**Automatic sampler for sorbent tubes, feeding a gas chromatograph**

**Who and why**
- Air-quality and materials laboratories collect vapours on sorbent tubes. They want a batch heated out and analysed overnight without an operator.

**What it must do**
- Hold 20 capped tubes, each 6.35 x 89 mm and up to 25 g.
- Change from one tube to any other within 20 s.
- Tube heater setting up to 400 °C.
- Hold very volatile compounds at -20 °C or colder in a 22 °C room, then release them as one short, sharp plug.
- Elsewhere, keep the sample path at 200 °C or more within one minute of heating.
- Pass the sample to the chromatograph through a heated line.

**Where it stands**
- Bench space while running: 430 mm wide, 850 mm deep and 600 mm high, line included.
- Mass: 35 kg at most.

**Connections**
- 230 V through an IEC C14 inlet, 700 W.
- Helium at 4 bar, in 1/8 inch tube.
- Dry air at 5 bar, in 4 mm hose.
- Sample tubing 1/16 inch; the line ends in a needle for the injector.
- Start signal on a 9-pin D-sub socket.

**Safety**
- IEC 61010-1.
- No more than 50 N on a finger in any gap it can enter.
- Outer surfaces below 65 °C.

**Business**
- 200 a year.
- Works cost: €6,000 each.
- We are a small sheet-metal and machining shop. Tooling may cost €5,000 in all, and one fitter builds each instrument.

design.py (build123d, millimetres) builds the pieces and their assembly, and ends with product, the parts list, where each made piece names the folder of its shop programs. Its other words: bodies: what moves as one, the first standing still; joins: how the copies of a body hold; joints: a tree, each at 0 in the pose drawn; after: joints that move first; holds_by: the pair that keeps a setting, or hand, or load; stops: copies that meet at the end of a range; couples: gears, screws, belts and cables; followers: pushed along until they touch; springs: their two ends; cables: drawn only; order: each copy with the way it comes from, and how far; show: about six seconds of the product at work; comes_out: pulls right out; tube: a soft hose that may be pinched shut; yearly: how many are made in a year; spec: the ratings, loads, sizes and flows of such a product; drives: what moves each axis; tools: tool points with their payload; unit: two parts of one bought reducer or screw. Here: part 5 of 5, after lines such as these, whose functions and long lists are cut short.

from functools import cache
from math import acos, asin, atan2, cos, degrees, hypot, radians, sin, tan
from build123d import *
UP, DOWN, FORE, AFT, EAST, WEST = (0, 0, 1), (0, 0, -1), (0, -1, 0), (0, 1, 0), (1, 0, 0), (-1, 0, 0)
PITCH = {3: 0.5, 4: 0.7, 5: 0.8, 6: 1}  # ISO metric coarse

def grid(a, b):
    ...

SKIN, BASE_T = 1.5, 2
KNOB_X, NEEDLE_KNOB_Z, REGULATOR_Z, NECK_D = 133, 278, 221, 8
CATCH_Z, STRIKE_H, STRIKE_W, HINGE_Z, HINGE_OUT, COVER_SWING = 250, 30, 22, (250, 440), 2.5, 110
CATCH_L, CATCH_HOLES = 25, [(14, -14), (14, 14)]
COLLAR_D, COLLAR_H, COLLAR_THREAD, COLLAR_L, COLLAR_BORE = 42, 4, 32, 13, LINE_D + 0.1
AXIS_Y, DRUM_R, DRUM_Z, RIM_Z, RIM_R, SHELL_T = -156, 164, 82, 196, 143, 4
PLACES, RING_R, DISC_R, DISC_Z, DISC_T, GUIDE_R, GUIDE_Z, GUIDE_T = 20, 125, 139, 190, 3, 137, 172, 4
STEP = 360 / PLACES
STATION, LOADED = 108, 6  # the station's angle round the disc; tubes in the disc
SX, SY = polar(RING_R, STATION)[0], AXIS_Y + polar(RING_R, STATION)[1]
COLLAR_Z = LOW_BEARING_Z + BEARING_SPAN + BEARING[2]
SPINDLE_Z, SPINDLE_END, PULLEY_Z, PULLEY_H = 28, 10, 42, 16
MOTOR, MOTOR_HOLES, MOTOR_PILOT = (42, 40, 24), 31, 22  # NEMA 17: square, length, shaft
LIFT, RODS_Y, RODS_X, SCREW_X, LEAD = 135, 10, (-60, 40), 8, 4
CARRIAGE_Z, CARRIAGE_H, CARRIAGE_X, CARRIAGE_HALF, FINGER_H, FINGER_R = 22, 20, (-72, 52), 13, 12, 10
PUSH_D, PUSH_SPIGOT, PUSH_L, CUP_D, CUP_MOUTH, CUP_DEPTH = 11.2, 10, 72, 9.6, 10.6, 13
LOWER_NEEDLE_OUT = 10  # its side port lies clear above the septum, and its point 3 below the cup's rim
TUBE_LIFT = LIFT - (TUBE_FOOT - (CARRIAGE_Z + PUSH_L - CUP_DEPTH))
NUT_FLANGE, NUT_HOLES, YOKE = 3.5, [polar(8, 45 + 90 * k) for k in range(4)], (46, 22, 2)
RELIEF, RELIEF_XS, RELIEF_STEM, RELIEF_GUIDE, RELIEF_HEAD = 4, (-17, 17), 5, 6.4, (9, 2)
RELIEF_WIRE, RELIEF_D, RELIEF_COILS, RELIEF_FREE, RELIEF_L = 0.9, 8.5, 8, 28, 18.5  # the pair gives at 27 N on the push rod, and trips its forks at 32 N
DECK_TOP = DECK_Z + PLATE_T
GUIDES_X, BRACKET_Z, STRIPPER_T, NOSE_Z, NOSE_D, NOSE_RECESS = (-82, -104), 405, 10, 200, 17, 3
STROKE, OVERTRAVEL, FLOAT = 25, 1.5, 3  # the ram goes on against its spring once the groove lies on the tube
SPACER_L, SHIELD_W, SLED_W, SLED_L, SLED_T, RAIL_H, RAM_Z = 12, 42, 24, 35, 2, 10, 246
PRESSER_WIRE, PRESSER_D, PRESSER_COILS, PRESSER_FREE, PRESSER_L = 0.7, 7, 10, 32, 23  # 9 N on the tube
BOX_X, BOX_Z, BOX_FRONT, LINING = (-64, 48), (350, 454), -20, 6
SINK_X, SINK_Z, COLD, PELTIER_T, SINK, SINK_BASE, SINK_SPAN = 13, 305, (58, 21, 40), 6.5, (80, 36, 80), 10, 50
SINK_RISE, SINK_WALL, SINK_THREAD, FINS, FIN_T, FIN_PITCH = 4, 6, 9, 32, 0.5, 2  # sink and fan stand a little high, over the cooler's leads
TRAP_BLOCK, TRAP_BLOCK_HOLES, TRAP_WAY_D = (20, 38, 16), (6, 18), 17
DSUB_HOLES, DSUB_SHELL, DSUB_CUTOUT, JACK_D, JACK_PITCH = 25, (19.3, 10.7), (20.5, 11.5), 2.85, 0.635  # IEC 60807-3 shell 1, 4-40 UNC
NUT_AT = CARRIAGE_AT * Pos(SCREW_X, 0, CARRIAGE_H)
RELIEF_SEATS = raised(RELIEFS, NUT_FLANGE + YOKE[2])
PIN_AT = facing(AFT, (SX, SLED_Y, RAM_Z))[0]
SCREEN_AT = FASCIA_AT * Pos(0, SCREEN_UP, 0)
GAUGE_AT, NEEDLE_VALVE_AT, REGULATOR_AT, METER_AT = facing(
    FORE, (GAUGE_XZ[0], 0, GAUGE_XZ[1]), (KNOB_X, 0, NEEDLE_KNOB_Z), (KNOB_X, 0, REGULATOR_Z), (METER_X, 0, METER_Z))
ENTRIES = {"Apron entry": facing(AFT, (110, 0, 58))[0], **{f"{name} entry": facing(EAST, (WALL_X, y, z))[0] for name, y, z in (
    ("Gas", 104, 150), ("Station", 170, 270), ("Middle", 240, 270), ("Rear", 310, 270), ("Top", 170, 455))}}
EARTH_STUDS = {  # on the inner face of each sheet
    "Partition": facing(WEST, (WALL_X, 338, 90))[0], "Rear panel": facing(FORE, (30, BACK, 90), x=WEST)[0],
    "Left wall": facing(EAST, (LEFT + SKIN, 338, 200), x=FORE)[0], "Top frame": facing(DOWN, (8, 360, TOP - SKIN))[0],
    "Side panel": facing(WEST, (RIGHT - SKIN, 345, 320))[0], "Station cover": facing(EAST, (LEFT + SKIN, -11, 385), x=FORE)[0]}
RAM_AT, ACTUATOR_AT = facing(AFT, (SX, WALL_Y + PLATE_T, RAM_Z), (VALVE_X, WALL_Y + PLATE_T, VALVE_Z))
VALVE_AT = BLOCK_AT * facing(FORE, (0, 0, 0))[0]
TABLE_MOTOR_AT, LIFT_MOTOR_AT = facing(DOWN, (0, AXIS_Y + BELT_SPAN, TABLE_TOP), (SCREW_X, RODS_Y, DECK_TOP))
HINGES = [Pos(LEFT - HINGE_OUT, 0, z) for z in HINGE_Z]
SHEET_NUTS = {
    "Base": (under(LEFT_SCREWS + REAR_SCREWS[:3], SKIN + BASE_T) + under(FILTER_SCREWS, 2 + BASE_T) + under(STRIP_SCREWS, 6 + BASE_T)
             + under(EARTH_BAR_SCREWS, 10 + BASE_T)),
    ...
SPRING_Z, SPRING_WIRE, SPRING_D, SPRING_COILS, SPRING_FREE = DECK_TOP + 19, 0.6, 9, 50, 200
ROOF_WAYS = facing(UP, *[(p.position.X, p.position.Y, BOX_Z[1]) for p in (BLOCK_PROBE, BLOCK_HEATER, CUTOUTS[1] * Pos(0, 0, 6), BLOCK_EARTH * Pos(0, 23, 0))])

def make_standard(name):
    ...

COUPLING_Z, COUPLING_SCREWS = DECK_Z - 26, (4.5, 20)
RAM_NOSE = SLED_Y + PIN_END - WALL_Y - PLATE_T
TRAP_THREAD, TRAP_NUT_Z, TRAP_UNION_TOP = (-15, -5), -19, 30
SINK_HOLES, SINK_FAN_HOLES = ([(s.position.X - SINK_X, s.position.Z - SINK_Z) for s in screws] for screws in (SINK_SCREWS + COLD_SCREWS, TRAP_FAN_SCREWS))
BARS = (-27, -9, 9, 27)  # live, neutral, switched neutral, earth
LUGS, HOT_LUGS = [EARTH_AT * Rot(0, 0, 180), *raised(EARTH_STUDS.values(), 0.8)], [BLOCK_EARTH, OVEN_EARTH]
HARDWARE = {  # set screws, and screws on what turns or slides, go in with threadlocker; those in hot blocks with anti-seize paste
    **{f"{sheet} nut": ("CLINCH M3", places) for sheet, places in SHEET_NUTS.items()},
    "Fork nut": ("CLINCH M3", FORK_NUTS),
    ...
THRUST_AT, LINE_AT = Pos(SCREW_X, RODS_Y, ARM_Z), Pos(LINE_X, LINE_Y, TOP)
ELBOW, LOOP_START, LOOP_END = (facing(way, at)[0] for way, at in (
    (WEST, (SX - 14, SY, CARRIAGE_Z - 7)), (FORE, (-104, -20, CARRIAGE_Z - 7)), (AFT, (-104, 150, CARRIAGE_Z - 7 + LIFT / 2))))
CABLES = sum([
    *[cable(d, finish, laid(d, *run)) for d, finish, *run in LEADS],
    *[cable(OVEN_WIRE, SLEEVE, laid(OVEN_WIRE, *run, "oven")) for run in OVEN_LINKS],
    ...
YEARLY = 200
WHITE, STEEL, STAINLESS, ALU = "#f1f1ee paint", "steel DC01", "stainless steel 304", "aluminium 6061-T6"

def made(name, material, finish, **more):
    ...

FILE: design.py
def bought(name, what, material, finish, grams, **more):
    return {name: {"bought": what, "material": material, "finish": finish, "grams": grams, **more}}


def thread(male, d, start, end, pitch=None):
    return {"male": male, "d": d, "pitch": pitch or PITCH[d], "from": list(start), "to": list(end)}


def tapped(d, points, z0, z1):
    return [thread(False, d, (x, y, z0), (x, y, z1)) for x, y in points]


def male(d, z0, z1, pitch=None):
    return [thread(True, d, (0, 0, z0), (0, 0, z1), pitch)]


STEPPER = "NEMA 17 stepper motor 1.8 deg 0.4 N m 1.2 A 24 V"
LEAD_SET, RAIL_SET = "lead screw Tr8 x 4 with tapped bronze flange nut and bearing journal", "miniature rail MGN9 x 70 with MGN9C block"
CYLINDER, ACTUATOR = "compact air cylinder 12 x 25, single-acting with return spring", "two-position valve actuator 24 V 20 W 1.5 N m, geared, with stops and switches"
VALVE, SCREEN = "six-port rotary valve 1/16 inch, 316, 330 C, with standoff", "touchscreen terminal 5.6 inch 24 V 5 W"
GAUGE, METER_UNIT = "panel pressure gauge 40 mm, 0 to 0.4 MPa", "float flowmeter 60 to 600 mL/min"
REGULATOR, NEEDLE_VALVE = "precision pressure regulator 0 to 0.4 MPa, self-locking screw", "metering needle valve, self-locking screw"
LINE, HINGE = "heated transfer line 24 V 100 W, silicone sleeve, with Pt1000, thermal fuse, needle and 150 mm tail", "butt hinge 36 x 26 with 110 deg stop"
FAN_UNIT, TERMINALS = "fan 80 x 25, 24 V 3 W", "shrouded distribution terminal strip 250 V 15 A"
MOTOR_THREADS = tapped(3, grid(MOTOR_HOLES, MOTOR_HOLES), 0, -5.5)

PIECES = {
    **{k: v for n in ("Base", "Left wall", "Partition", "Top frame", "Front panel", "Side panel", "Lip strip", "Rear panel", "Station cover", "Cover cap")
       for k, v in made(n, STEEL, WHITE).items()},
    **{k: v for n in ("Carousel arm", "Pillar", "Spindle plate", "Bearing housing", "Outer spacer", "Hub", "Guide disc", "Mechanism plate", "Deck",
                      "Rod bracket", "Carriage", "Stripper arm", "Arm rib", "Needle block", "Trap block", "Cold block", "Cold clamp", "Manifold", "Top cap")
       for k, v in made(n, ALU, "aluminium").items()},
    **{k: v for n in ("Code disc", "Fork bracket", "Flag", "Stripper flag", "Nut yoke", "Oven bracket", "Oven shield", "Valve box", "Valve lid")
       for k, v in made(n, STAINLESS, "stainless steel").items()},
    **{k: v for n in ("Inner spacer", "Pulley spacer", "Tube seat", "Bottom cap", "Stripper cup", "Ram pin")
       for k, v in made(n, "stainless steel 303", "stainless steel").items()},
    **made("Spindle", "alloy steel 42CrMo4", "blackened steel", threads=male(SPINDLE_END, 0, PULLEY_Z + 1 - SPINDLE_Z, 1)),
    **made("Push rod", "stainless steel 316", "stainless steel"),
    **made("Needle holder", "brass C360", "nickel"),
    **made("Oven block", "mild steel S235", "nickel"),
    **made("Oven spring", STAINLESS, "stainless steel"),
    **made("Stripper spring", STAINLESS, "stainless steel"),
    **made("Relief spring", STAINLESS, "stainless steel"),
    **made("Relief sleeve", "brass C360", "brass"),
    **made("Valve shroud", "aluminium 5052-H32", "aluminium"),
    **made("Valve block", ALU, "dark grey anodised aluminium"),
    **made("Blue disc", ALU, "#7fb2c4 anodised aluminium"),
    **made("Line collar", ALU, "#2f8fd0 anodised aluminium", threads=male(COLLAR_THREAD, -COLLAR_L, -3, 1.5)),
    **{k: v for n in ("Drum band", "Rim", "Drum floor", "Pedestal band", "Pedestal floor", "Left cheek", "Right cheek", "Ear")
       for k, v in made(n, "ABS V0", WHITE).items()},
    **made("Lift guard", STEEL, "black paint"),
    **made("Oven guard", STEEL, "black paint"),
    **made("Controller board", "FR4", "green"),
    **{use: {"bought": name} for use, (name, _) in HARDWARE.items()},
    **{use: {"bought": HARDWARE[use][0], "finish": "stainless steel"} for use in (  # A2, where it is in sight, hot or chilled
        "Ear screw", "Disc screw", "Oven guard screw", "Oven screw", "Oven heater set screw", "Oven earth screw", "Cutout screw", "Valve block screw",
        "Valve heater set screw", "Valve flange screw", "Valve earth screw", "Trap block screw", "Trap union nut", "Needle block screw", "Holder set screw",
        "Valve block dowel", "Needle block dowel", "Shroud screw", "Shroud front screw", "Cold block screw", "Cold block washer", "Cold clamp screw",
        "Cold clamp washer")},
    "Panel nut": {"bought": "ISO4035 M8x1", "finish": "brass"},
    "Spindle bearing outer ring": {"bought": "BEARING 6001"}, "Spindle bearing inner ring": {"bought": "BEARING 6001"},
    "Thrust bearing outer ring": {"bought": "BEARING 625"}, "Thrust bearing inner ring": {"bought": "BEARING 625"},
    **bought("Cover felt", "ceramic fibre felt 2 mm", "felt", "white felt", 8),
    **bought("Wall leaf", HINGE, STAINLESS, "stainless steel", 8),
    **bought("Cover leaf", HINGE, STAINLESS, "stainless steel", 6),
    **bought("Magnet catch", "energise-to-release holding magnet 120 N, 24 V 4 W, with reed switch", "steel", "zinc steel", 85,
             threads=tapped(3, CATCH_HOLES, 0, 5)),
    **bought("Foot", "rubber foot 19 x 8, screw fixing", "rubber", "black rubber", 3),
    **bought("Collar nut", "gland locknut M32 x 1.5 x 10", "brass", "nickel", 27, threads=[thread(False, COLLAR_THREAD, (0, 0, 0), (0, 0, 10), 1.5)]),
    **bought("Transfer line", LINE, "silicone", "#ece8d8 rubber", 280, flexible=True),
    **bought("Line needle", LINE, "stainless steel 316", "stainless steel", 35),
    **bought("Line tail", LINE, "stainless steel 316", "stainless steel", 0.08),
    **bought("Line clip", "worm-drive hose clip 16 to 27 x 9", STAINLESS, "stainless steel", 14),
    **bought("Screen case", SCREEN, "ABS V0", "#56626d plastic", 380),
    **bought("Screen glass", SCREEN, "glass", "#3f86c6 plastic", 50),
    **bought("Screen clamp", "panel clamp with jack screw", "steel", "zinc steel", 6),
    **bought("Gauge case", GAUGE, STAINLESS, "chrome", 60, threads=male(8, -30, -14, 1)),
    **bought("Gauge dial", GAUGE, "aluminium", "#dfe3e8 paint", 2),
    **bought("Gauge pointer", GAUGE, "aluminium", "black paint", 0.3),
    **bought("Gauge window", GAUGE, "glass", "clear", 4),
    **bought("Gauge clamp", "U clamp for a 40 mm gauge", "steel", "zinc steel", 11),
    **bought("Regulator", REGULATOR, "brass", "brass", 190, threads=male(NECK_D, -SKIN, 7, 1)),
    **bought("Regulator stem", REGULATOR, STAINLESS, "stainless steel", 5),
    **bought("Needle valve", NEEDLE_VALVE, "brass", "brass", 75, threads=male(NECK_D, -SKIN, 7, 1)),
    **bought("Needle valve stem", NEEDLE_VALVE, STAINLESS, "stainless steel", 5),
    **bought("Pressure knob", "fluted push-on knob 17 x 24 with spring clip, for a 4 mm D shaft", "ABS", "black plastic", 6),
    **bought("Flow knob", "fluted push-on knob 14 x 17 with spring clip, for a 4 mm D shaft", "ABS", "black plastic", 3),
    **bought("Flow knob cap", "aluminium inlay 9 for a fluted knob", "aluminium", "aluminium", 0.1),
    **bought("Flowmeter body", METER_UNIT, "acrylic", "clear", 41),
    **bought("Flowmeter port", METER_UNIT, STAINLESS, "stainless steel", 10, threads=male(8, -12, 0, 1)),
    **bought("Flowmeter float", METER_UNIT, "glass", "black plastic", 0.1),
    **bought("Circlip", "circlip DIN 472 28", "spring steel", "blackened steel", 2, flexible=True),
    **bought("Wheel pulley", "GT2 pulley 80 teeth, bore 10", "aluminium", "aluminium", 55, threads=[thread(False, 4, (12, 0, 4), (5, 0, 4))]),
    **bought("Motor pulley", "GT2 pulley 20 teeth, bore 5", "aluminium", "aluminium", 6, threads=[thread(False, 3, (8, 0, 4), (2.5, 0, 4))]),
    **bought("Belt", "toothed belt GT2 220 x 6", "rubber", "black rubber", 2),
    **bought("Carousel motor", STEPPER, "steel", "blackened steel", 210, threads=MOTOR_THREADS),
    **bought("Carousel rotor", STEPPER, "steel", "steel", 70),
    **bought("Lift motor", STEPPER, "steel", "blackened steel", 210, threads=MOTOR_THREADS),
    **bought("Lift rotor", STEPPER, "steel", "steel", 70),
    **bought("Fork sensor", "optical fork sensor 5 V, slot 5, on when dark", "PBT-GF30", "black plastic", 3),
    **bought("Sorbent tube", "sorbent tube 6.35 x 89", "stainless steel 316", "stainless steel", 9),
    **bought("Septum", "pre-slit septum sleeve for a 6.35 tube, inlet-grade silicone to 350 C", "silicone", "#c8503c rubber", 0.3),
    **bought("Lift rod", "hardened ground shaft 8 h6 x 212", "hardened shaft steel", "chrome", 84),
    **bought("Stripper rod", "hardened ground shaft 6 h6 x 199", "hardened shaft steel", "chrome", 44),
    **bought("Lift bushing", "linear ball bearing LM8LUU", "bearing steel 100Cr6", "steel", 31),
    **bought("Stripper bushing", "linear ball bearing LM6UU", "bearing steel 100Cr6", "steel", 8),
    **bought("Stop ring", "nylon spacer 8.1 x 15 x 4", "PA6", "white plastic", 0.6),
    **bought("Stop collar", "clamp collar 8 x 18 x 8", "steel", "blackened steel", 12),
    **bought("Lead screw", LEAD_SET, STAINLESS, "stainless steel", 58),
    **bought("Lead nut", LEAD_SET, "phosphor bronze", "bronze", 12, threads=tapped(3, NUT_HOLES, NUT_FLANGE, 0)),
    **bought("Lead clip", "screw-on stand-off clip for a 2.5 mm cable", "PA6", "white plastic", 0.7),
    **bought("Coupling", "beam coupling 5 to 8, 19 x 25", "aluminium", "aluminium", 15,
             threads=[thread(False, 4, (9.5, 0, z), (bore, 0, z)) for bore, z in zip((4, 2.5), COUPLING_SCREWS)]),
    **bought("Lower needle", "side-port needle 1/16 inch x 16", "stainless steel 316", "stainless steel", 0.2),
    **bought("Upper needle", "side-port needle 1/16 inch x 140", "stainless steel 316", "stainless steel", 0.9),
    **bought("Elbow", "elbow fitting M6 to 1/8 inch tube, with seal", "stainless steel 316", "stainless steel", 7, threads=male(6, -5, 0)),
    **bought("Rail", RAIL_SET, "bearing steel 100Cr6", "steel", 27),
    **bought("Rail block", RAIL_SET, "bearing steel 100Cr6", "steel", 16, threads=tapped(3, grid(15, 10), 0, -3)),
    **bought("Oven spacer", "ceramic spacer 4.3 x 9 x 12", "ceramic", "white ceramic", 1.6),
    **bought("Oven washer", "conical spring washer DIN 6796 M4", STAINLESS, "stainless steel", 0.4),  # pressed flat

    **bought("Valve spacer", "ceramic spacer 4.3 x 9 x 24.5", "ceramic", "white ceramic", 3.2),
    **bought("Cartridge heater", "cartridge heater 6 x 50, 230 V 100 W", STAINLESS, "stainless steel", 8),
    **bought("Thermocouple", "thermocouple type K, 3 x 27", STAINLESS, "stainless steel", 2),
    **bought("Platinum sensor", "temperature sensor Pt1000, 3 x 27", STAINLESS, "stainless steel", 2),
    **bought("Oven cutout", "ceramic thermal cut-out 450 C, 250 V 10 A", "ceramic", "white ceramic", 6),
    **bought("Block cutout", "ceramic thermal cut-out 250 C, 250 V 10 A", "ceramic", "white ceramic", 6),
    **bought("Roof bush", "flanged ceramic bush 5.5 x 8", "ceramic", "white ceramic", 0.25),
    **bought("Lead bush", "ceramic bush 1.7 x 3.15 x 8", "ceramic", "white ceramic", 0.12),
    **bought("Earth bush", "ceramic bush 2.8 x 5 x 8", "ceramic", "white ceramic", 0.3),
    **bought("Cylinder", CYLINDER, "aluminium", "aluminium", 70, threads=tapped(3, [(-7.75, -7.75), (7.75, 7.75)], 0, 8) + tapped(5, [(0, 0)], 55, 50)),
    **bought("Speed controller", "dual speed controller M5 to 4 mm hose, with lock nuts", "brass", "nickel", 12, threads=male(5, -4, 0)),
    **bought("Cylinder rod", CYLINDER, STAINLESS, "stainless steel", 18, threads=male(5, RAM_NOSE - 9, RAM_NOSE)),
    **bought("Reed switch", "cylinder reed switch 24 V, slot clamp", "PBT-GF30", "black plastic", 2),
    **{k: v for n in ("Rear lining", "Floor lining", "Roof lining") for k, v in bought(n, "mineral fibre board 6 mm, die-cut", "felt", "white felt", 12).items()},
    **bought("Front lining", "moulded mineral fibre liner", "felt", "white felt", 32),
    **bought("Needle hood", "moulded mineral fibre hood", "felt", "white felt", 4),
    **bought("Valve stator", VALVE, "stainless steel 316", "stainless steel", 220),
    **bought("Valve rotor", VALVE, "stainless steel 316", "stainless steel", 22),
    **bought("Actuator", ACTUATOR, "aluminium", "black anodised aluminium", 480),
    **bought("Actuator output", ACTUATOR, "steel", "steel", 40),
    **bought("Heat sink", "bonded-fin heat sink 80 x 80 x 36, 0.22 K/W under an 80 mm fan, tapped", "aluminium", "black anodised aluminium", 330, threads=[
        *[thread(False, 3, (x, 0, z), (x, SINK_THREAD, z)) for x, z in SINK_HOLES],
        *[thread(False, 3, (x, SINK[1], z), (x, SINK[1] - 8, z)) for x, z in SINK_FAN_HOLES]]),
    **bought("Peltier cooler", "two-stage Peltier module 40 x 40 x 6.5, 12 V 60 W", "ceramic", "white ceramic", 38),
    **bought("Cold jacket", "closed-cell silicone foam jacket, to 250 C", "foam", "black foam", 12),
    **bought("Jacket plug", "closed-cell silicone foam plug, to 250 C", "foam", "black foam", 6),
    **bought("Trap", "thin-wall inert-coated sorbent trap 1/8 inch with 12 V 80 W winding in glass braid, thermocouple, thermal fuse and keyed plug",
             "stainless steel 316", "stainless steel", 6),
    **bought("Trap union", "bulkhead reducing union 1/8 to 1/16 inch, M8 x 1", "stainless steel 316", "stainless steel", 18,
             threads=male(8, *TRAP_THREAD, 1) + male(8, TRAP_BLOCK[2] - 2, TRAP_BLOCK[2] + 6, 1)),
    **bought("Trap nut", "union nut M8 x 1 with graphite ferrule for 1/8 inch", "stainless steel 316", "stainless steel", 5,
             threads=[thread(False, 8, (0, 0, 10), (0, 0, TRAP_THREAD[0] - TRAP_NUT_Z), 1)]),
    **bought("Foot union", "reducing union 1/8 to 1/16 inch, with graphite ferrule", "stainless steel 316", "stainless steel", 8),
    **bought("Trap fan", FAN_UNIT, "PBT-GF30 V0", "black plastic", 55),
    **bought("Trap fan rotor", FAN_UNIT, "PBT-GF30 V0", "black plastic", 30),
    **bought("Case fan", FAN_UNIT, "PBT-GF30 V0", "black plastic", 55),
    **bought("Case fan rotor", FAN_UNIT, "PBT-GF30 V0", "black plastic", 30),
    **bought("Solenoid valve", "2/2 manifold solenoid valve 15 mm, normally shut both ways, 24 V 2 W, with seals", "PBT-GF30", "black plastic", 38),
    **bought("Air valve", "3/2 manifold solenoid valve 15 mm, exhausting at its top, 24 V 2 W, with seals and flying leads", "PBT-GF30", "black plastic", 38),
    **{k: v for n, what in (("Fitting", "compression fitting M5 to 1/8 inch tube"), ("Capillary fitting", "compression fitting M5 to 1/16 inch tube"),
                            ("Hose fitting", "push-in fitting M5 to 4 mm hose"), ("Purge restrictor", "sintered restrictor 200 mL/min, M5 to 1/8 inch tube"))
       for k, v in bought(n, what + ", with seal", "brass", "nickel", 4, threads=male(5, -4, 0)).items()},
    **bought("Pressure sensor", "pressure sensor 0 to 0.6 MPa, 5 V, M5", STAINLESS, "stainless steel", 18, threads=male(5, -4, 0)),
    **bought("Gas filter", "carrier gas filter, 1/8 inch", "aluminium", "aluminium", 70),
    **bought("Bulkhead", "bulkhead union 1/8 inch, M8 x 1", "brass", "brass", 18, threads=male(8, -12, 0, 1)),
    **bought("Air bulkhead", "bulkhead union for 4 mm hose, M8 x 1", "brass", "nickel", 18, threads=male(8, -12, 0, 1)),
    **bought("Main supply", "enclosed power supply 230 V to 24 V 350 W", "aluminium", "aluminium", 760, threads=tapped(4, grid(150, 50), 0, 6)),
    **bought("Cooler supply", "enclosed power supply 230 V to 12 V 100 W", "aluminium", "aluminium", 340, threads=tapped(3, [(-30, 0), (30, 0)], 0, 6)),
    **bought("Transformer", "toroidal transformer 230 V to 12 V 100 VA with thermal fuse and potted centre", "copper", "black plastic", 1150),
    **bought("Terminal strip", TERMINALS, "PA6 V0", "grey plastic", 32),
    **bought("Short bar", TERMINALS, "brass", "brass", 6),
    **bought("Line fuse", "shrouded fuse holder 5 x 20 with fuse T 5 A", "PA6 V0", "black plastic", 10),
    **bought("Trap fuse", "shrouded fuse holder 5 x 20 with fuse F 8 A", "PA6 V0", "black plastic", 10),
    **bought("Transformer fuse", "shrouded fuse holder 5 x 20, 250 V, with anti-surge fuse T 1.25 A, melting integral 15 A2s or more", "PA6 V0", "black plastic", 10),
    **{k: v for d, grams in ((3, 0.06), (4, 0.12), (5, 0.25))  # they bite through paint and anodising, and so earth arm, deck and guards
       for k, v in bought(f"Toothed washer M{d}", f"toothed lock washer DIN 6798 A M{d}", STAINLESS, "stainless steel", grams).items()},
    **bought("Earth lug", "toothed earth ring terminal M4", "copper", "tin", 1),
    **bought("Hot earth lug", "toothed nickel earth ring terminal M4, to 650 C", "nickel", "nickel", 1),
    **bought("Earth bar", "earth bar, 10 ways", "brass", "brass", 77),
    **bought("Weld stud", "capacitor-discharge weld stud M4 x 8", STAINLESS, "stainless steel", 0.8, threads=male(4, 0.8, 8)),
    **bought("Safety relay", "three-pole safety relay 250 V 16 A with auxiliary contact 5 A, coil 24 V", "PBT-GF30 V0", "grey plastic", 100),
    **bought("Mains relay", "solid-state relay 230 V 10 A, input 24 V", "PBT-GF30 V0", "black plastic", 80),
    **bought("Trap relay", "solid-state relay 60 V AC/DC 20 A, back-to-back MOSFETs of 20 milliohm in all, with suppressor, input 24 V",
             "PBT-GF30 V0", "black plastic", 80),
    **bought("DC relay", "solid-state relay 60 V DC 10 A, input 24 V", "PBT-GF30 V0", "black plastic", 80),
    **{k: v for n in ENTRIES for k, v in bought(n, "round snap-in cable entry plate 38, with membranes", "PA6 V0", "black plastic", 4).items()},
    **bought("Mains inlet", "mains inlet IEC C14 230 V with switch, 5 A fuse and filter", "PA6 V0", "black plastic", 75),
    **bought("GC socket", "D-sub socket, 9 pins", "steel", "zinc steel", 7),
    **bought("Socket screw", "D-sub jack post 4-40 UNC", "brass", "nickel", 1, threads=male(JACK_D, -7.9, 0, JACK_PITCH)),
    **bought("Socket nut", "small nut 4-40 UNC", "brass", "nickel", 0.2, threads=[thread(False, JACK_D, (0, 0, 0), (0, 0, 1.6), JACK_PITCH)]),
}


def each(name, count=None, first=1):
    """Names of copies."""
    return [f"{name}-{k}" for k in range(first, first + (count or len(HARDWARE[name][1]) - first + 1))]


def one(*names):
    return [f"{name}-1" for name in names]


def capped_tube(k):
    return [f"Sorbent tube-{k}", f"Top cap-{k}", f"Bottom cap-{k}", f"Septum-{k}", f"Septum-{k + LOADED}"]


def put(names, way=UP, travel=500):
    return {"put": names.split(", ") if isinstance(names, str) else names, "from": list(way), "travel": travel}


def led(names, *moves):
    return {"put": names.split(", "), "path": [list(m) for m in moves]}


def fasten(use, first=1, count=None, flip=1):
    """Steps that bring the copies of one use in along their own axes."""
    name, places = HARDWARE[use]
    ways = {}
    for k, copy in enumerate(each(use, count, first)):
        ways.setdefault(tuple(round(flip * v, 3) + 0 for v in Plane(places[first - 1 + k]).z_dir), []).append(copy)
    return [put(names, way, round(make_standard(name).bounding_box().size.Z) + 12) for way, names in ways.items()]


def group(name, *steps):
    return {"group": name, "steps": list(steps)}


def earthing(sheet):
    """Stud, lug and nut on a sheet."""
    k = list(EARTH_STUDS).index(sheet) + 1
    return [f"Weld stud-{k}", f"Earth lug-{k + 1}", f"Earth nut-{k + 1}"]


def earthed(sheet):
    return [put(name, [round(v) for v in Plane(EARTH_STUDS[sheet]).z_dir], 12) for name in earthing(sheet)]


def point(place, *offset):
    return [round(v, 2) for v in (place * Pos(*offset)).position]


OUT_OF_FASCIA = [round(v, 4) for v in Plane(SCREEN_AT).z_dir]
ORDER = [
    put("Base-1"), *fasten("Base nut"), *fasten("Foot nut"), *fasten("Earth stud", flip=-1), put("Earth lug-1"), *fasten("Earth nut", 1, 1),
    put("Earth bar-1"), *fasten("Earth bar screw"),
    put(each("Foot", 4), DOWN, 40), *fasten("Foot screw"),
    put("Transformer-1"), *fasten("Transformer bolt"), *fasten("Transformer nut"),
    put(one("Cooler supply", "Terminal strip", "Gas filter") + each("Short bar", len(BARS))), *fasten("Cooler supply screw"), *fasten("Strip screw"), *fasten("Filter screw"),
    group("manifold", put("Manifold-1"), put(each("Solenoid valve", 5) + one("Air valve")), *fasten("Solenoid screw"),
          put(one("Fitting", "Hose fitting", "Purge restrictor", "Pressure sensor") + each("Capillary fitting", 2), FORE, 40),
          put([*each("Fitting", 5, 2), "Hose fitting-2"], AFT, 40), put("Fitting-7", WEST, 40), put("Fitting-8", EAST, 40)),
    put("@manifold"), *fasten("Manifold screw"),
    group("spindle", put("Bearing housing-1"), put("Spindle bearing outer ring-1, Spindle bearing inner ring-1"), put("Outer spacer-1, Inner spacer-1"),
          put("Spindle bearing outer ring-2, Spindle bearing inner ring-2"), put("Circlip-1"), put("Spindle-1"), put("Pulley spacer-1", DOWN)),
    group("hub", put("Hub-1"), *fasten("Hub dowel"), put("Code disc-1", DOWN), *fasten("Code disc screw")),
    group("carousel drive", put("Spindle plate-1"), put("@spindle"), *fasten("Housing screw"),
          put("Carousel motor-1, Carousel rotor-1"), *fasten("Carousel motor screw"), put("Wheel pulley-1, Motor pulley-1", DOWN),
          {"put": ["Belt-1"], "in_place": "wound"},  # endless: it goes on with the motor pulley
          *fasten("Spindle nut"), *fasten("Wheel set screw"), *fasten("Pinion set screw"), put("@hub"), *fasten("Hub set screw")),
    group("push rod", put("Push rod-1"), put("Lower needle-1")),
    group("carriage", put("Carriage-1"), put(each("Lift bushing", 2)), put("Flag-1", WEST), *fasten("Flag screw", 1, 2), put("@push rod"),
          *fasten("Push rod set screw"), put("Elbow-1", DOWN), put("Fork sensor-6, Fork sensor-7, Lead clip-1", AFT, 40), *fasten("Lift fork screw", 7), *fasten("Lead clip screw")),
    group("deck", put("Deck-1"), put(each("Stripper rod", 2)), put("Lift motor-1, Lift rotor-1"), *fasten("Lift motor screw"), put("Coupling-1", DOWN),
          *fasten("Coupling set screw", 2), put("Rail-1, Rail block-1"), *fasten("Rail screw"), put("Fork sensor-5", WEST, 40), *fasten("Lift fork screw", 5, 2)),
    group("chassis", put("Carousel arm-1"), put(each("Pillar", 4)), *fasten("Pillar foot screw"), put("Arm rib-1"), *fasten("Rib screw"),
          put("Mechanism plate-1"), *fasten("Plate dowel"), *fasten("Plate screw"), put([*each("Lead bush", 4, 5), "Earth bush-2"], AFT, 20),
          put(each("Lift rod", 2)), put("Thrust bearing outer ring-1, Thrust bearing inner ring-1"), put("Stop ring-1"),
          put("Fork sensor-3, Fork sensor-4", FORE, 40), *fasten("Lift fork screw", 1, 4), put(f"Earth lug-{len(LUGS) + 1}", AFT, 20), *fasten("Chassis earth screw")),
    put("@chassis"), put(each("Toothed washer M5", 4), DOWN, 12), *fasten("Arm screw"),
    put("@carriage"), put("Lead screw-1, Lead nut-1"), put("Nut yoke-1"), *fasten("Nut screw"),
    put(each("Relief spring", 2)), put(each("Relief sleeve", 2)), *fasten("Relief screw"),
    put("Stop collar-1"), put("@deck"), *fasten("Deck dowel"), put(each("Toothed washer M4", 3), AFT, 12), *fasten("Deck screw"), *fasten("Coupling set screw", 1, 1),
    group("lift guard", put("Lift guard-1"), *fasten("Oven guard nut")), put("@lift guard", FORE), put(each("Toothed washer M3", 2), FORE, 12), *fasten("Guard screw"),
    put("@carousel drive"), *fasten("Pillar head screw"),
    *[group(f"fork {k}", put(f"Fork bracket-{k}"), *fasten("Fork nut", 2 * k - 1, 2), put(f"Fork sensor-{k}", way), *fasten("Fork screw", 2 * k - 1, 2))
      for k, way in ((1, WEST), (2, EAST))],
    put("@fork 1", EAST), put("@fork 2", WEST), *fasten("Fork bracket screw"),
    group("lower front", put("Pedestal floor-1"), put("Pedestal band-1"), put("Drum floor-1"), put("Drum band-1"), put("Rim-1"),
          put("Left cheek-1", WEST), put("Right cheek-1", EAST), put(each("Ear", 4), AFT), *fasten("Ear insert")),
    put("@lower front", FORE), *fasten("Shell screw"), put("Foot-5", DOWN, 40), *fasten("Arm foot screw"),
    group("guide disc", put("Guide disc-1"), put(each("Tube seat", PLACES))), put("@guide disc"), *fasten("Guide disc screw"),
    put("Blue disc-1"), *fasten("Disc screw"),
    *[group(f"tube {k}", put(f"Top cap-{k}"), put(f"Septum-{k}", DOWN), put(f"Sorbent tube-{k}", DOWN), put(f"Septum-{k + LOADED}", DOWN), put(f"Bottom cap-{k}", DOWN))
      for k in range(1, LOADED + 1)],
    *[put(f"@tube {k}") for k in range(1, LOADED + 1)],  # in use they are dropped in last, at the front, and turned to their places
    led("Oven guard-1", (0, -2.5, 0), (0, 0, 400)),
    *[led(pair, (0, -10, 0), (0, 0, 3), (0, -350, 0)) for pair in ("Toothed washer M4-4, Toothed washer M4-5", "Oven guard screw-1, Oven guard screw-2")],
    put("Cylinder-1, Cylinder rod-1", AFT), *fasten("Cylinder screw"), put(each("Reed switch", 2), WEST, 30), put("Speed controller-1", AFT, 30),
    group("shield", put("Oven shield-1"), put([*each("Lead bush", 4), "Earth bush-1"], AFT, 20)),
    group("bracket", put("Oven bracket-1"), put("Oven spring-1"), put("Ram pin-1", AFT), put("Ram clip-1", WEST, 20)),
    group("oven", put("Oven block-1"), put("Cartridge heater-1, Cartridge heater-2, Thermocouple-1"), *fasten("Oven heater set screw"),
          put("Oven cutout-1", AFT), *fasten("Cutout screw", 1, 2), put("Hot earth lug-2"), *fasten("Oven earth screw"),
          put(each("Oven spacer", 2), AFT), put("@shield", AFT), put("@bracket", AFT), put(each("Oven washer", 2), AFT, 20), *fasten("Oven screw")),
    put("@oven", FORE), *fasten("Rail block washer"), *fasten("Rail block screw"),  # the ram pin is turned on to the rod by its knurl
    group("stripper", put("Stripper arm-1"), put(each("Stripper bushing", 2)), put("Stripper cup-1", DOWN), put("Stripper flag-1", AFT), *fasten("Flag screw", 3)),
    put("@stripper"), put("Stripper spring-1"), put("Rod bracket-1"), *fasten("Bracket screw"),
    put("Heat sink-1", AFT), *fasten("Heat sink screw"), put("Peltier cooler-1", FORE),
    group("cold block", put("Cold block-1"), put("Platinum sensor-2", DOWN)),
    put("@cold block", FORE), *fasten("Cold block washer"), *fasten("Cold block screw"), put("Cold jacket-1", FORE),
    put("Trap fan-1, Trap fan rotor-1", AFT), *fasten("Trap fan screw"),
    group("valve", put("Valve block-1"), put("Cartridge heater-3, Platinum sensor-1"), *fasten("Valve heater set screw"),
          put("Block cutout-1", EAST), *fasten("Cutout screw", 3), put("Hot earth lug-1"), *fasten("Valve earth screw"),
          put("Valve stator-1, Valve rotor-1", FORE), *fasten("Valve flange screw"),
          *fasten("Needle block dowel"), put("Needle block-1", FORE), *fasten("Needle block screw"), put("Trap block-1", EAST), *fasten("Trap block screw")),
    group("valve box", put("Valve box-1"), *fasten("Valve box nut"), put(each("Roof bush", len(ROOF_WAYS)), UP, 12),
          put("Rear lining-1", FORE), put("Floor lining-1, Roof lining-1", FORE), put(each("Valve spacer", 4), FORE), put("@valve", FORE),
          put("Trap union-1", DOWN), *fasten("Trap union nut")),
    *fasten("Valve block dowel"), put("@valve box", FORE), *fasten("Valve block screw"),
    put("Actuator-1, Actuator output-1", AFT), *fasten("Actuator screw"),
    group("upper needle", put("Needle holder-1"), put("Upper needle-1")), put("@upper needle"), *fasten("Holder set screw"),
    group("trap", put("Trap-1"), put("Trap nut-1")), led("@trap", (0, 0, -7), (0, -13, 0), (0, 0, 6), (0, -300, 0)),  # and so it is changed
    led("Foot union-1", (0, 0, -8), (12, 0, 0), (0, -300, 0)),
    put("Cold clamp-1", FORE), *fasten("Cold clamp washer"), *fasten("Cold clamp screw"), put("Jacket plug-1", FORE),
    group("partition", put("Partition-1"), *fasten("Partition nut"), *fasten("Standoff", flip=-1), *earthed("Partition"),
          put(one(*ENTRIES)[1:], EAST, 30),
          put(one("Main supply", "Safety relay", "Trap relay", "Line fuse", "Trap fuse", "Transformer fuse", "Controller board") + each("Mains relay", 2)
              + each("DC relay", 2), EAST, 60),
          *fasten("Main supply screw"), *fasten("Relay screw"), *fasten("Fuse screw"), *fasten("Board screw")),
    led("@partition", (6, 0, 0), (0, 0, 500)), *fasten("Partition screw"), *fasten("Partition tie screw"), put("Apron entry-1", AFT, 30),
    put("Magnet catch-1", FORE), *fasten("Catch screw"),
    group("front frame", put("Top frame-1"), *fasten("Top frame nut"), put("Front panel-1", FORE), put("Lip strip-2", WEST), *earthed("Top frame"),
          put("Screen case-1, Screen glass-1", OUT_OF_FASCIA), led("Screen clamp-1, Screen clamp-2", (0, 0.35, 4), (0, 80, 0)),
          led("Screen clamp-3, Screen clamp-4", (0, -0.35, -4), (0, 80, -7)),
          put("Gauge case-1, Gauge dial-1, Gauge pointer-1, Gauge window-1", FORE), put("Gauge clamp-1", AFT), *fasten("Gauge nut"),
          put("Regulator-1, Regulator stem-1", AFT), put("Needle valve-1, Needle valve stem-1", AFT), *fasten("Panel nut"), put("Pressure knob-1, Flow knob-1", FORE),
          put("Flow knob cap-1", FORE),
          put("Flowmeter body-1, Flowmeter port-1, Flowmeter port-2, Flowmeter float-1", FORE), *fasten("Flowmeter nut"),
          put("Line collar-1"), put("Collar nut-1", DOWN, 30)),
    put("@front frame"), *fasten("Top screw", 3), *fasten("Ear screw", 3),
    group("rear panel", put("Rear panel-1"), *fasten("Rear panel nut"), *earthed("Rear panel"),
          put(one("Mains inlet", "GC socket", "Air bulkhead") + each("Bulkhead", 3), AFT),
          *fasten("Inlet screw"), put(each("Socket screw", 2), AFT, 20), put(each("Socket nut", 2), FORE, 20), *fasten("Bulkhead nut"),
          put("Case fan-1, Case fan rotor-1", FORE), *fasten("Case fan screw"), *fasten("Case fan nut")),
    put("@rear panel", AFT), *fasten("Rear screw", 1, 3), *fasten("Rear screw", 7),
    led("Line clip-1", (0, 0, -25), (0, 50, 0), (100, 0, 0)),
    {"put": one("Transfer line", "Line needle", "Line tail"), "in_place": "threaded"},  # needle first, up through clip and collar
    # With the lid and both sides still off, all is plumbed, wired and leak-tested; they come off again for service
    put("Valve shroud-1", FORE), *fasten("Shroud screw"), *fasten("Shroud front screw"),
    group("valve lid", put("Valve lid-1"), put("Front lining-1", AFT), put("Needle hood-1", FORE)), put("@valve lid", FORE), *fasten("Lid screw"),
    group("left wall", put("Left wall-1"), *fasten("Left wall nut"), *earthed("Left wall")), put("@left wall", WEST), *fasten("Wall screw"),
    *fasten("Top screw", 1, 2), *fasten("Rear screw", 4, 3), *fasten("Ear screw", 1, 2),
    group("side panel", put("Side panel-1"), put("Lip strip-1", WEST), *earthed("Side panel")),
    led("@side panel", (0, 10, 0), (100, 0, 0)), *fasten("Side screw"),
    group("cover", put("Station cover-1"), *fasten("Station cover nut"), put("Cover cap-1"), *earthed("Station cover"), put("Cover felt-1", AFT)),
    put("@cover", FORE),
    *[put(f"Wall leaf-{k}, Cover leaf-{k}", WEST) for k in (1, 2)], *fasten("Hinge screw"),
]

product = {
    "name": "Twenty-place carousel sampler for a gas chromatograph",
    "yearly": YEARLY,
    "pieces": PIECES,
    "bodies": {
        "frame": ["Base-1"],
        "carousel": [*one("Spindle", "Inner spacer", "Pulley spacer", "Wheel pulley", "Code disc", "Spindle nut", "Wheel set screw", "Hub", "Hub set screw",
                          "Guide disc", "Blue disc", "Disc screw"), *each("Spindle bearing inner ring", 2), *each("Guide disc screw"), *each("Tube seat", PLACES),
                     *each("Hub dowel"), *each("Code disc screw"),
                     *[c for k in range(2, LOADED + 1) for c in capped_tube(k)]],
        "carousel rotor": one("Carousel rotor", "Motor pulley", "Pinion set screw"),
        "nut": one("Lead nut", "Nut yoke") + each("Nut screw"),
        "carriage": [*one("Carriage", "Flag", "Push rod", "Lower needle", "Elbow", "Push rod set screw", "Lead clip", "Lead clip screw"), *each("Lift bushing", 2),
                     *each("Flag screw", 2), *each("Relief sleeve", 2), *each("Relief screw"), "Fork sensor-6", "Fork sensor-7", *each("Lift fork screw", 4, 7)],
        "lead screw": one("Lead screw", "Coupling", "Lift rotor", "Thrust bearing inner ring") + each("Coupling set screw"),
        "tube": capped_tube(1),
        "stripper": [*one("Stripper arm", "Stripper cup", "Stripper flag"), *each("Stripper bushing", 2), *each("Flag screw", 2, 3)],
        "ram": one("Cylinder rod", "Ram pin", "Ram clip"),
        "oven": [*one("Rail block", "Oven bracket", "Oven shield", "Oven block", "Thermocouple", "Oven cutout", "Oven earth screw"), *each("Oven spacer", 2),
                 *each("Cartridge heater", 2), *each("Oven screw"), *each("Oven washer", 2), *each("Rail block screw"), *each("Oven heater set screw"),
                 *each("Cutout screw", 2), *each("Rail block washer"), *each("Lead bush", 4), "Earth bush-1", "Hot earth lug-2"],
        "valve rotor": one("Valve rotor", "Actuator output"),
        "cover": [*one("Station cover", "Cover cap", "Cover felt"), *each("Cover leaf", 2), *each("Hinge screw", 4, 5), *each("Station cover nut"),
                  *earthing("Station cover")],
        "pressure knob": one("Regulator stem", "Pressure knob"),
        "flow knob": one("Needle valve stem", "Flow knob", "Flow knob cap"),
    },
    "joins": [
        ["Front panel-1", "Top frame-1", "weld"], ["Cover cap-1", "Station cover-1", "weld"],  # TIG, ground flush
        ["Lip strip-1", "Side panel-1", "weld"], ["Lip strip-2", "Top frame-1", "weld"],  # spot welds
        ["Lower needle-1", "Push rod-1", "solder"], ["Upper needle-1", "Needle holder-1", "solder"],  # silver braze by torch
        ["Cover felt-1", "Station cover-1", "glue"], *[[c, "Valve lid-1", "glue"] for c in one("Needle hood", "Front lining")],  # silicate adhesive
        *[[c, "Valve box-1", "glue"] for c in one("Floor lining", "Roof lining")],
        ["Cold jacket-1", "Mechanism plate-1", "glue"], ["Jacket plug-1", "Cold jacket-1", "press"],
        *[[*one(*pair), "crimp"] for pair in (("Foot union", "Trap"), ("Trap nut", "Trap"))],  # ferrules
        *[[*one(*pair.split(", ")), "glue"] for pair in (  # solvent bonds
            "Pedestal band, Pedestal floor", "Pedestal band, Drum floor", "Drum band, Drum floor", "Drum band, Rim", "Left cheek, Drum band",
            "Right cheek, Rim", "Right cheek, Drum band", "Right cheek, Pedestal band")],
        *[[f"Ear-{k}", f"{side} cheek-1", "glue"] for k, side in enumerate(("Left", "Left", "Right", "Right"), 1)],
        *[[f"Ear insert-{k}", f"Ear-{k}", "press"] for k in range(1, 5)],
        ["Peltier cooler-1", "Heat sink-1", "glue"],  # heat-conducting adhesive
        ["Gauge window-1", "Gauge case-1", "crimp"], ["Gauge pointer-1", "Gauge dial-1", "press"],
        ["Thermocouple-1", "Oven block-1", "glue"], ["Platinum sensor-1", "Valve block-1", "glue"], ["Platinum sensor-2", "Cold block-1", "glue"],
        *[[c, "Valve box-1", "glue"] for c in each("Roof bush", len(ROOF_WAYS))],
        *[[c, "Oven shield-1", "glue"] for c in [*each("Lead bush", 4), "Earth bush-1"]],
        *[[c, "Mechanism plate-1", "glue"] for c in [*each("Lead bush", 4, 5), "Earth bush-2"]],  # all in ceramic cement to 1000 C
        *[[f"{sheet}-1", earthing(sheet)[0], "weld"] for sheet in EARTH_STUDS],  # before coating; the seats are masked
        *[[c, "Partition-1", "snap"] for c in one(*ENTRIES)],
        *[[c, f"{sheet}-1", "press"] for sheet in SHEET_NUTS for c in each(f"{sheet} nut")],
        *[[c, f"Fork bracket-{k // 2 + 1}", "press"] for k, c in enumerate(each("Fork nut"))],
        ["Earth stud-1", "Base-1", "press"], ["Stripper cup-1", "Stripper arm-1", "press"],
        ["Pressure knob-1", "Regulator stem-1", "press"], ["Flow knob-1", "Needle valve stem-1", "press"], ["Flow knob cap-1", "Flow knob-1", "glue"],
        *[[c, host, "glue"] for names, host in (  # retaining compound on slip fits
            (one("Thrust bearing outer ring"), "Carousel arm-1"), (one("Thrust bearing inner ring"), "Lead screw-1"),
            (each("Lift bushing", 2), "Carriage-1"), (each("Stripper bushing", 2), "Stripper arm-1"))
          for c in names],
        *[[c, host, "press"] for names, host in (
            (each("Tube seat", PLACES), "Guide disc-1"), (each("Standoff"), "Partition-1"), (each("Foot nut"), "Base-1"),
            (each("Oven guard nut"), "Lift guard-1"), (each("Hub dowel"), "Hub-1"),
            (each("Lift rod", 2) + each("Plate dowel"), "Carousel arm-1"), (each("Stripper rod", 2), "Deck-1"),
            (each("Deck dowel") + each("Valve block dowel"), "Mechanism plate-1"), (each("Needle block dowel"), "Valve block-1"))
          for c in names],
        *[[f"Septum-{k + end}", f"{host}-{k}", "press"] for k in range(1, LOADED + 1)
          for end, cap in ((0, "Top cap"), (LOADED, "Bottom cap")) for host in (cap, "Sorbent tube")],
        *[[f"Top cap-{k}", f"Tube seat-{k}", "rests"] for k in range(2, LOADED + 1)],
        ["Stop collar-1", "Lift rod-1", "clamp"], ["Line clip-1", "Transfer line-1", "clamp"],
        *[[c, "Cylinder-1", "clamp"] for c in each("Reed switch", 2)],
        *[[c, "Screen case-1", "clamp"] for c in each("Screen clamp", 4)],
    ],
    "joints": [
        {"name": "carousel", "type": "hinge", "on": "frame", "moves": "carousel", "at": [0, AXIS_Y, COLLAR_Z], "axis": UP},
        {"name": "carousel rotor", "type": "hinge", "on": "frame", "moves": "carousel rotor", "at": point(TABLE_MOTOR_AT, 0, 0, 0), "axis": UP},
        {"name": "lift", "type": "slide", "on": "frame", "moves": "nut", "at": point(NUT_AT, 0, 0, 0), "axis": UP, "range": [0, LIFT]},
        {"name": "relief", "type": "slide", "on": "nut", "moves": "carriage", "at": point(NUT_AT, 0, 0, 0), "axis": UP, "range": [-RELIEF, 0], "after": {"lift": 10}},
        {"name": "lead screw", "type": "hinge", "on": "frame", "moves": "lead screw", "at": point(THRUST_AT, 0, 0, 0), "axis": UP},
        {"name": "tube", "type": "slide", "on": "carousel", "moves": "tube", "at": [SX, SY, DISC_Z], "axis": UP, "range": [0, TUBE_LIFT], "comes_out": True},
        {"name": "stripper", "type": "slide", "on": "frame", "moves": "stripper", "at": [GUIDES_X[0], RODS_Y, DECK_TOP], "axis": UP,
         "range": [0, BOX_Z[0] + 1 - DECK_TOP - STRIPPER_T]},
        {"name": "oven", "type": "slide", "on": "frame", "moves": "ram", "at": point(RAM_AT, 0, 0, 0), "axis": FORE, "range": [0, STROKE]},
        {"name": "oven float", "type": "slide", "on": "ram", "moves": "oven", "at": point(PIN_AT, 0, 0, SLED_L / 2), "axis": FORE, "range": [-FLOAT, 0]},
        {"name": "valve", "type": "hinge", "on": "frame", "moves": "valve rotor", "at": point(VALVE_AT, 0, 0, 0), "axis": FORE, "range": [0, 60]},
        {"name": "cover", "type": "hinge", "on": "frame", "moves": "cover", "at": point(HINGES[0], 0, 0, 0), "axis": DOWN, "range": [0, COVER_SWING],
         "holds_by": ["Magnet catch-1", "Station cover-1"]},
        # Regulator and needle valve end after some eight turns, inside their bodies
        {"name": "pressure knob", "type": "hinge", "on": "frame", "moves": "pressure knob", "at": point(REGULATOR_AT, 0, 0, 0), "axis": FORE,
         "holds_by": one("Regulator", "Regulator stem")},
        {"name": "flow knob", "type": "hinge", "on": "frame", "moves": "flow knob", "at": point(NEEDLE_VALVE_AT, 0, 0, 0), "axis": FORE,
         "holds_by": one("Needle valve", "Needle valve stem")},
    ],
    "stops": [
        {"joint": "lift", "at": 0, "between": one("Lift bushing", "Stop ring")}, {"joint": "lift", "at": LIFT, "between": one("Lift bushing", "Stop collar")},
        {"joint": "relief", "at": 0, "between": one("Carriage", "Lead nut")}, {"joint": "relief", "at": -RELIEF, "between": one("Relief sleeve", "Nut yoke")},
        {"joint": "oven", "at": 0, "between": one("Cylinder rod", "Cylinder")}, {"joint": "oven", "at": STROKE, "between": one("Cylinder rod", "Cylinder")},
        {"joint": "oven float", "at": 0, "between": one("Oven bracket", "Ram clip")}, {"joint": "oven float", "at": -FLOAT, "between": one("Oven bracket", "Ram pin")},
        {"joint": "tube", "at": 0, "between": one("Top cap", "Tube seat")}, {"joint": "stripper", "at": 0, "between": one("Stripper arm", "Deck")},
        {"joint": "cover", "at": 0, "between": one("Station cover", "Magnet catch")}, {"joint": "cover", "at": COVER_SWING, "between": one("Cover leaf", "Wall leaf")},
    ],
    "couples": [
        {"follows": "carousel rotor", "drive": "carousel", "between": one("Motor pulley", "Wheel pulley"), "belt": "Belt-1"},
        {"follows": "lead screw", "drive": "lift", "ratio": -360 / LEAD, "between": one("Lead screw", "Lead nut"), "unit": True},
    ],
    "followers": [
        {"joint": "tube", "between": one("Bottom cap", "Push rod"), "toward": -1},
        {"joint": "stripper", "between": one("Stripper cup", "Top cap"), "toward": -1},
        {"joint": "oven float", "between": one("Oven block", "Sorbent tube"), "toward": 1},
    ],
    "springs": [{"copy": "Stripper spring-1", "from": ["stripper", [GUIDES_X[0], RODS_Y, SPRING_Z]], "to": ["frame", [GUIDES_X[0], RODS_Y, BRACKET_Z]]},
                {"copy": "Oven spring-1", "from": ["oven", point(PIN_AT, 0, 0, SLED_T)], "to": ["ram", point(PIN_AT, 0, 0, SLED_T + PRESSER_L)]},
                *[{"copy": copy, "from": ["nut", point(seat, 0, 0, 0)], "to": ["carriage", point(seat, 0, 0, RELIEF_L)]}
                  for copy, seat in zip(each("Relief spring", 2), RELIEF_SEATS)]],
    "drives": [
        {"joint": "carousel", "by": one("Carousel motor", "Carousel rotor"), "rated": 1.0, "peak": 1.5, "speed": 30},  # 0.4 N m x 4
        {"joint": "lift", "by": one("Lift motor", "Lift rotor"), "rated": 100, "peak": 200, "speed": 40},
        {"joint": "oven", "by": one("Cylinder", "Cylinder rod"), "rated": 40, "peak": 50, "speed": 30},  # 12 mm bore at 0.5 MPa, less its spring; throttled
        {"joint": "valve", "by": one("Actuator", "Actuator output"), "rated": 1.5, "peak": 2, "speed": 200},
    ],
    "tools": [{"on": "Push rod-1", "at": [SX, SY, CARRIAGE_Z + PUSH_L], "payload_kg": 0.025},
              {"on": "Blue disc-1", "at": [0, AXIS_Y, DISC_Z], "payload_kg": 0.5}],
    # Rails: 230 V 5 A from the fused inlet; 24 V 14.6 A from the main supply; 12 V 8.3 A from the cooler supply; 12 V AC 8.3 A from the
    # transformer, fused at T 1.25 A before it and F 8 A behind it; 5 V 3 A and 3.3 V 0.8 A on the board.
    # The transformer stays on while the safety relay is in. The trap relay switches its 12 V side, behind the fuse, for whole mains cycles.
    # The cover switch and the watchdog drop the safety relay, which cuts the heaters' live and
    # neutral, the line (fused at 5 A), the motors and the air valve; the cylinder then exhausts, and its spring draws the oven back.
    # The controller compares the switched rail with its command, and so finds a contact that has stuck.
    # Each lead of the board is named for its socket. Carousel and lift motor, 1.2 A: an A4988 each, four cores. Valve actuator, 0.85 A: switched
    # 24 V, two commands and two position switches, six cores. Solenoids, fans, cover release and safety relay: a transistor each. Solid-state relays: the
    # array; they switch oven (200 W), valve block (100 W), trap (80 W), line (100 W) and cooler (60 W).
    # Index, home, lift down, lift up and stripper forks: 5 V, three cores. The two relief forks share a lead of four cores. Each has its own gate on the
    # board: lit or unplugged, it blocks the lift's upward steps alone. At the top of every lift the board mutes each gate in turn, which it can do only
    # while the lift up fork is dark; the other must stop the motor within 2 mm, or the lift stays locked. Oven open and oven shut reeds: two cores. Cover reed and release coil: a pair each.
    # Oven and trap thermocouples: a MAX31855 each. Valve, line and cold block Pt1000 and the pressure sensor: analogue inputs. Screen: 24 V and RS-232.
    # Reeds of the oven, temperature sensors and screen have JST PH plugs, which fit no JST XH output. The air valve's flying leads end in the
    # only Micro-Fit plug, so they can't change places with a gas solenoid's at either end.
    # Chromatograph: start contact and ready input. No brake: the motor's detent holds 23 N on the lift's screw, against 9 N.
    # The carousel turns only with lift and stripper down, and the lift moves only with the oven open; it passes 25 only under a tube.
    # Each panel, the mechanism plate and each heated block has its own earth lead.
    "cables": CABLES,
    "order": ORDER,
    "show": [
        {"move": {"cover": 100}, "seconds": 0.8}, {"move": {"carousel": 360}, "seconds": 2}, {"move": {"lift": LIFT}, "seconds": 1.2},
        {"move": {"oven": STROKE}, "seconds": 0.5}, {"move": {"valve": 60}, "seconds": 0.4}, {"move": {"oven": 0, "valve": 0}, "seconds": 0.5},
        {"move": {"lift": 0}, "seconds": 1}, {"move": {"carousel": 360 - STEP, "cover": 0}, "seconds": 0.8},
    ],
    "spec": {"grams": 30000, "volts": 230, "watts": 700,
             "loads": [{"on": "Push rod-1", "newtons": 100, "way": DOWN, "at": [SX, SY, CARRIAGE_Z + PUSH_L]}],
             "flows": [{"of": "helium", "bar": 4, "in": point(ELBOW, 0, 0, -1), "out": [SX, SY, CARRIAGE_Z + PUSH_L - CUP_DEPTH + LOWER_NEEDLE_OUT - 1],
                        "bore": 0.5}],  # through the push rod
             "hot": {"Oven block-1": 400, "Cartridge heater-1": 420, "Cartridge heater-2": 420, "Valve block-1": 220, "Cartridge heater-3": 240}},
}
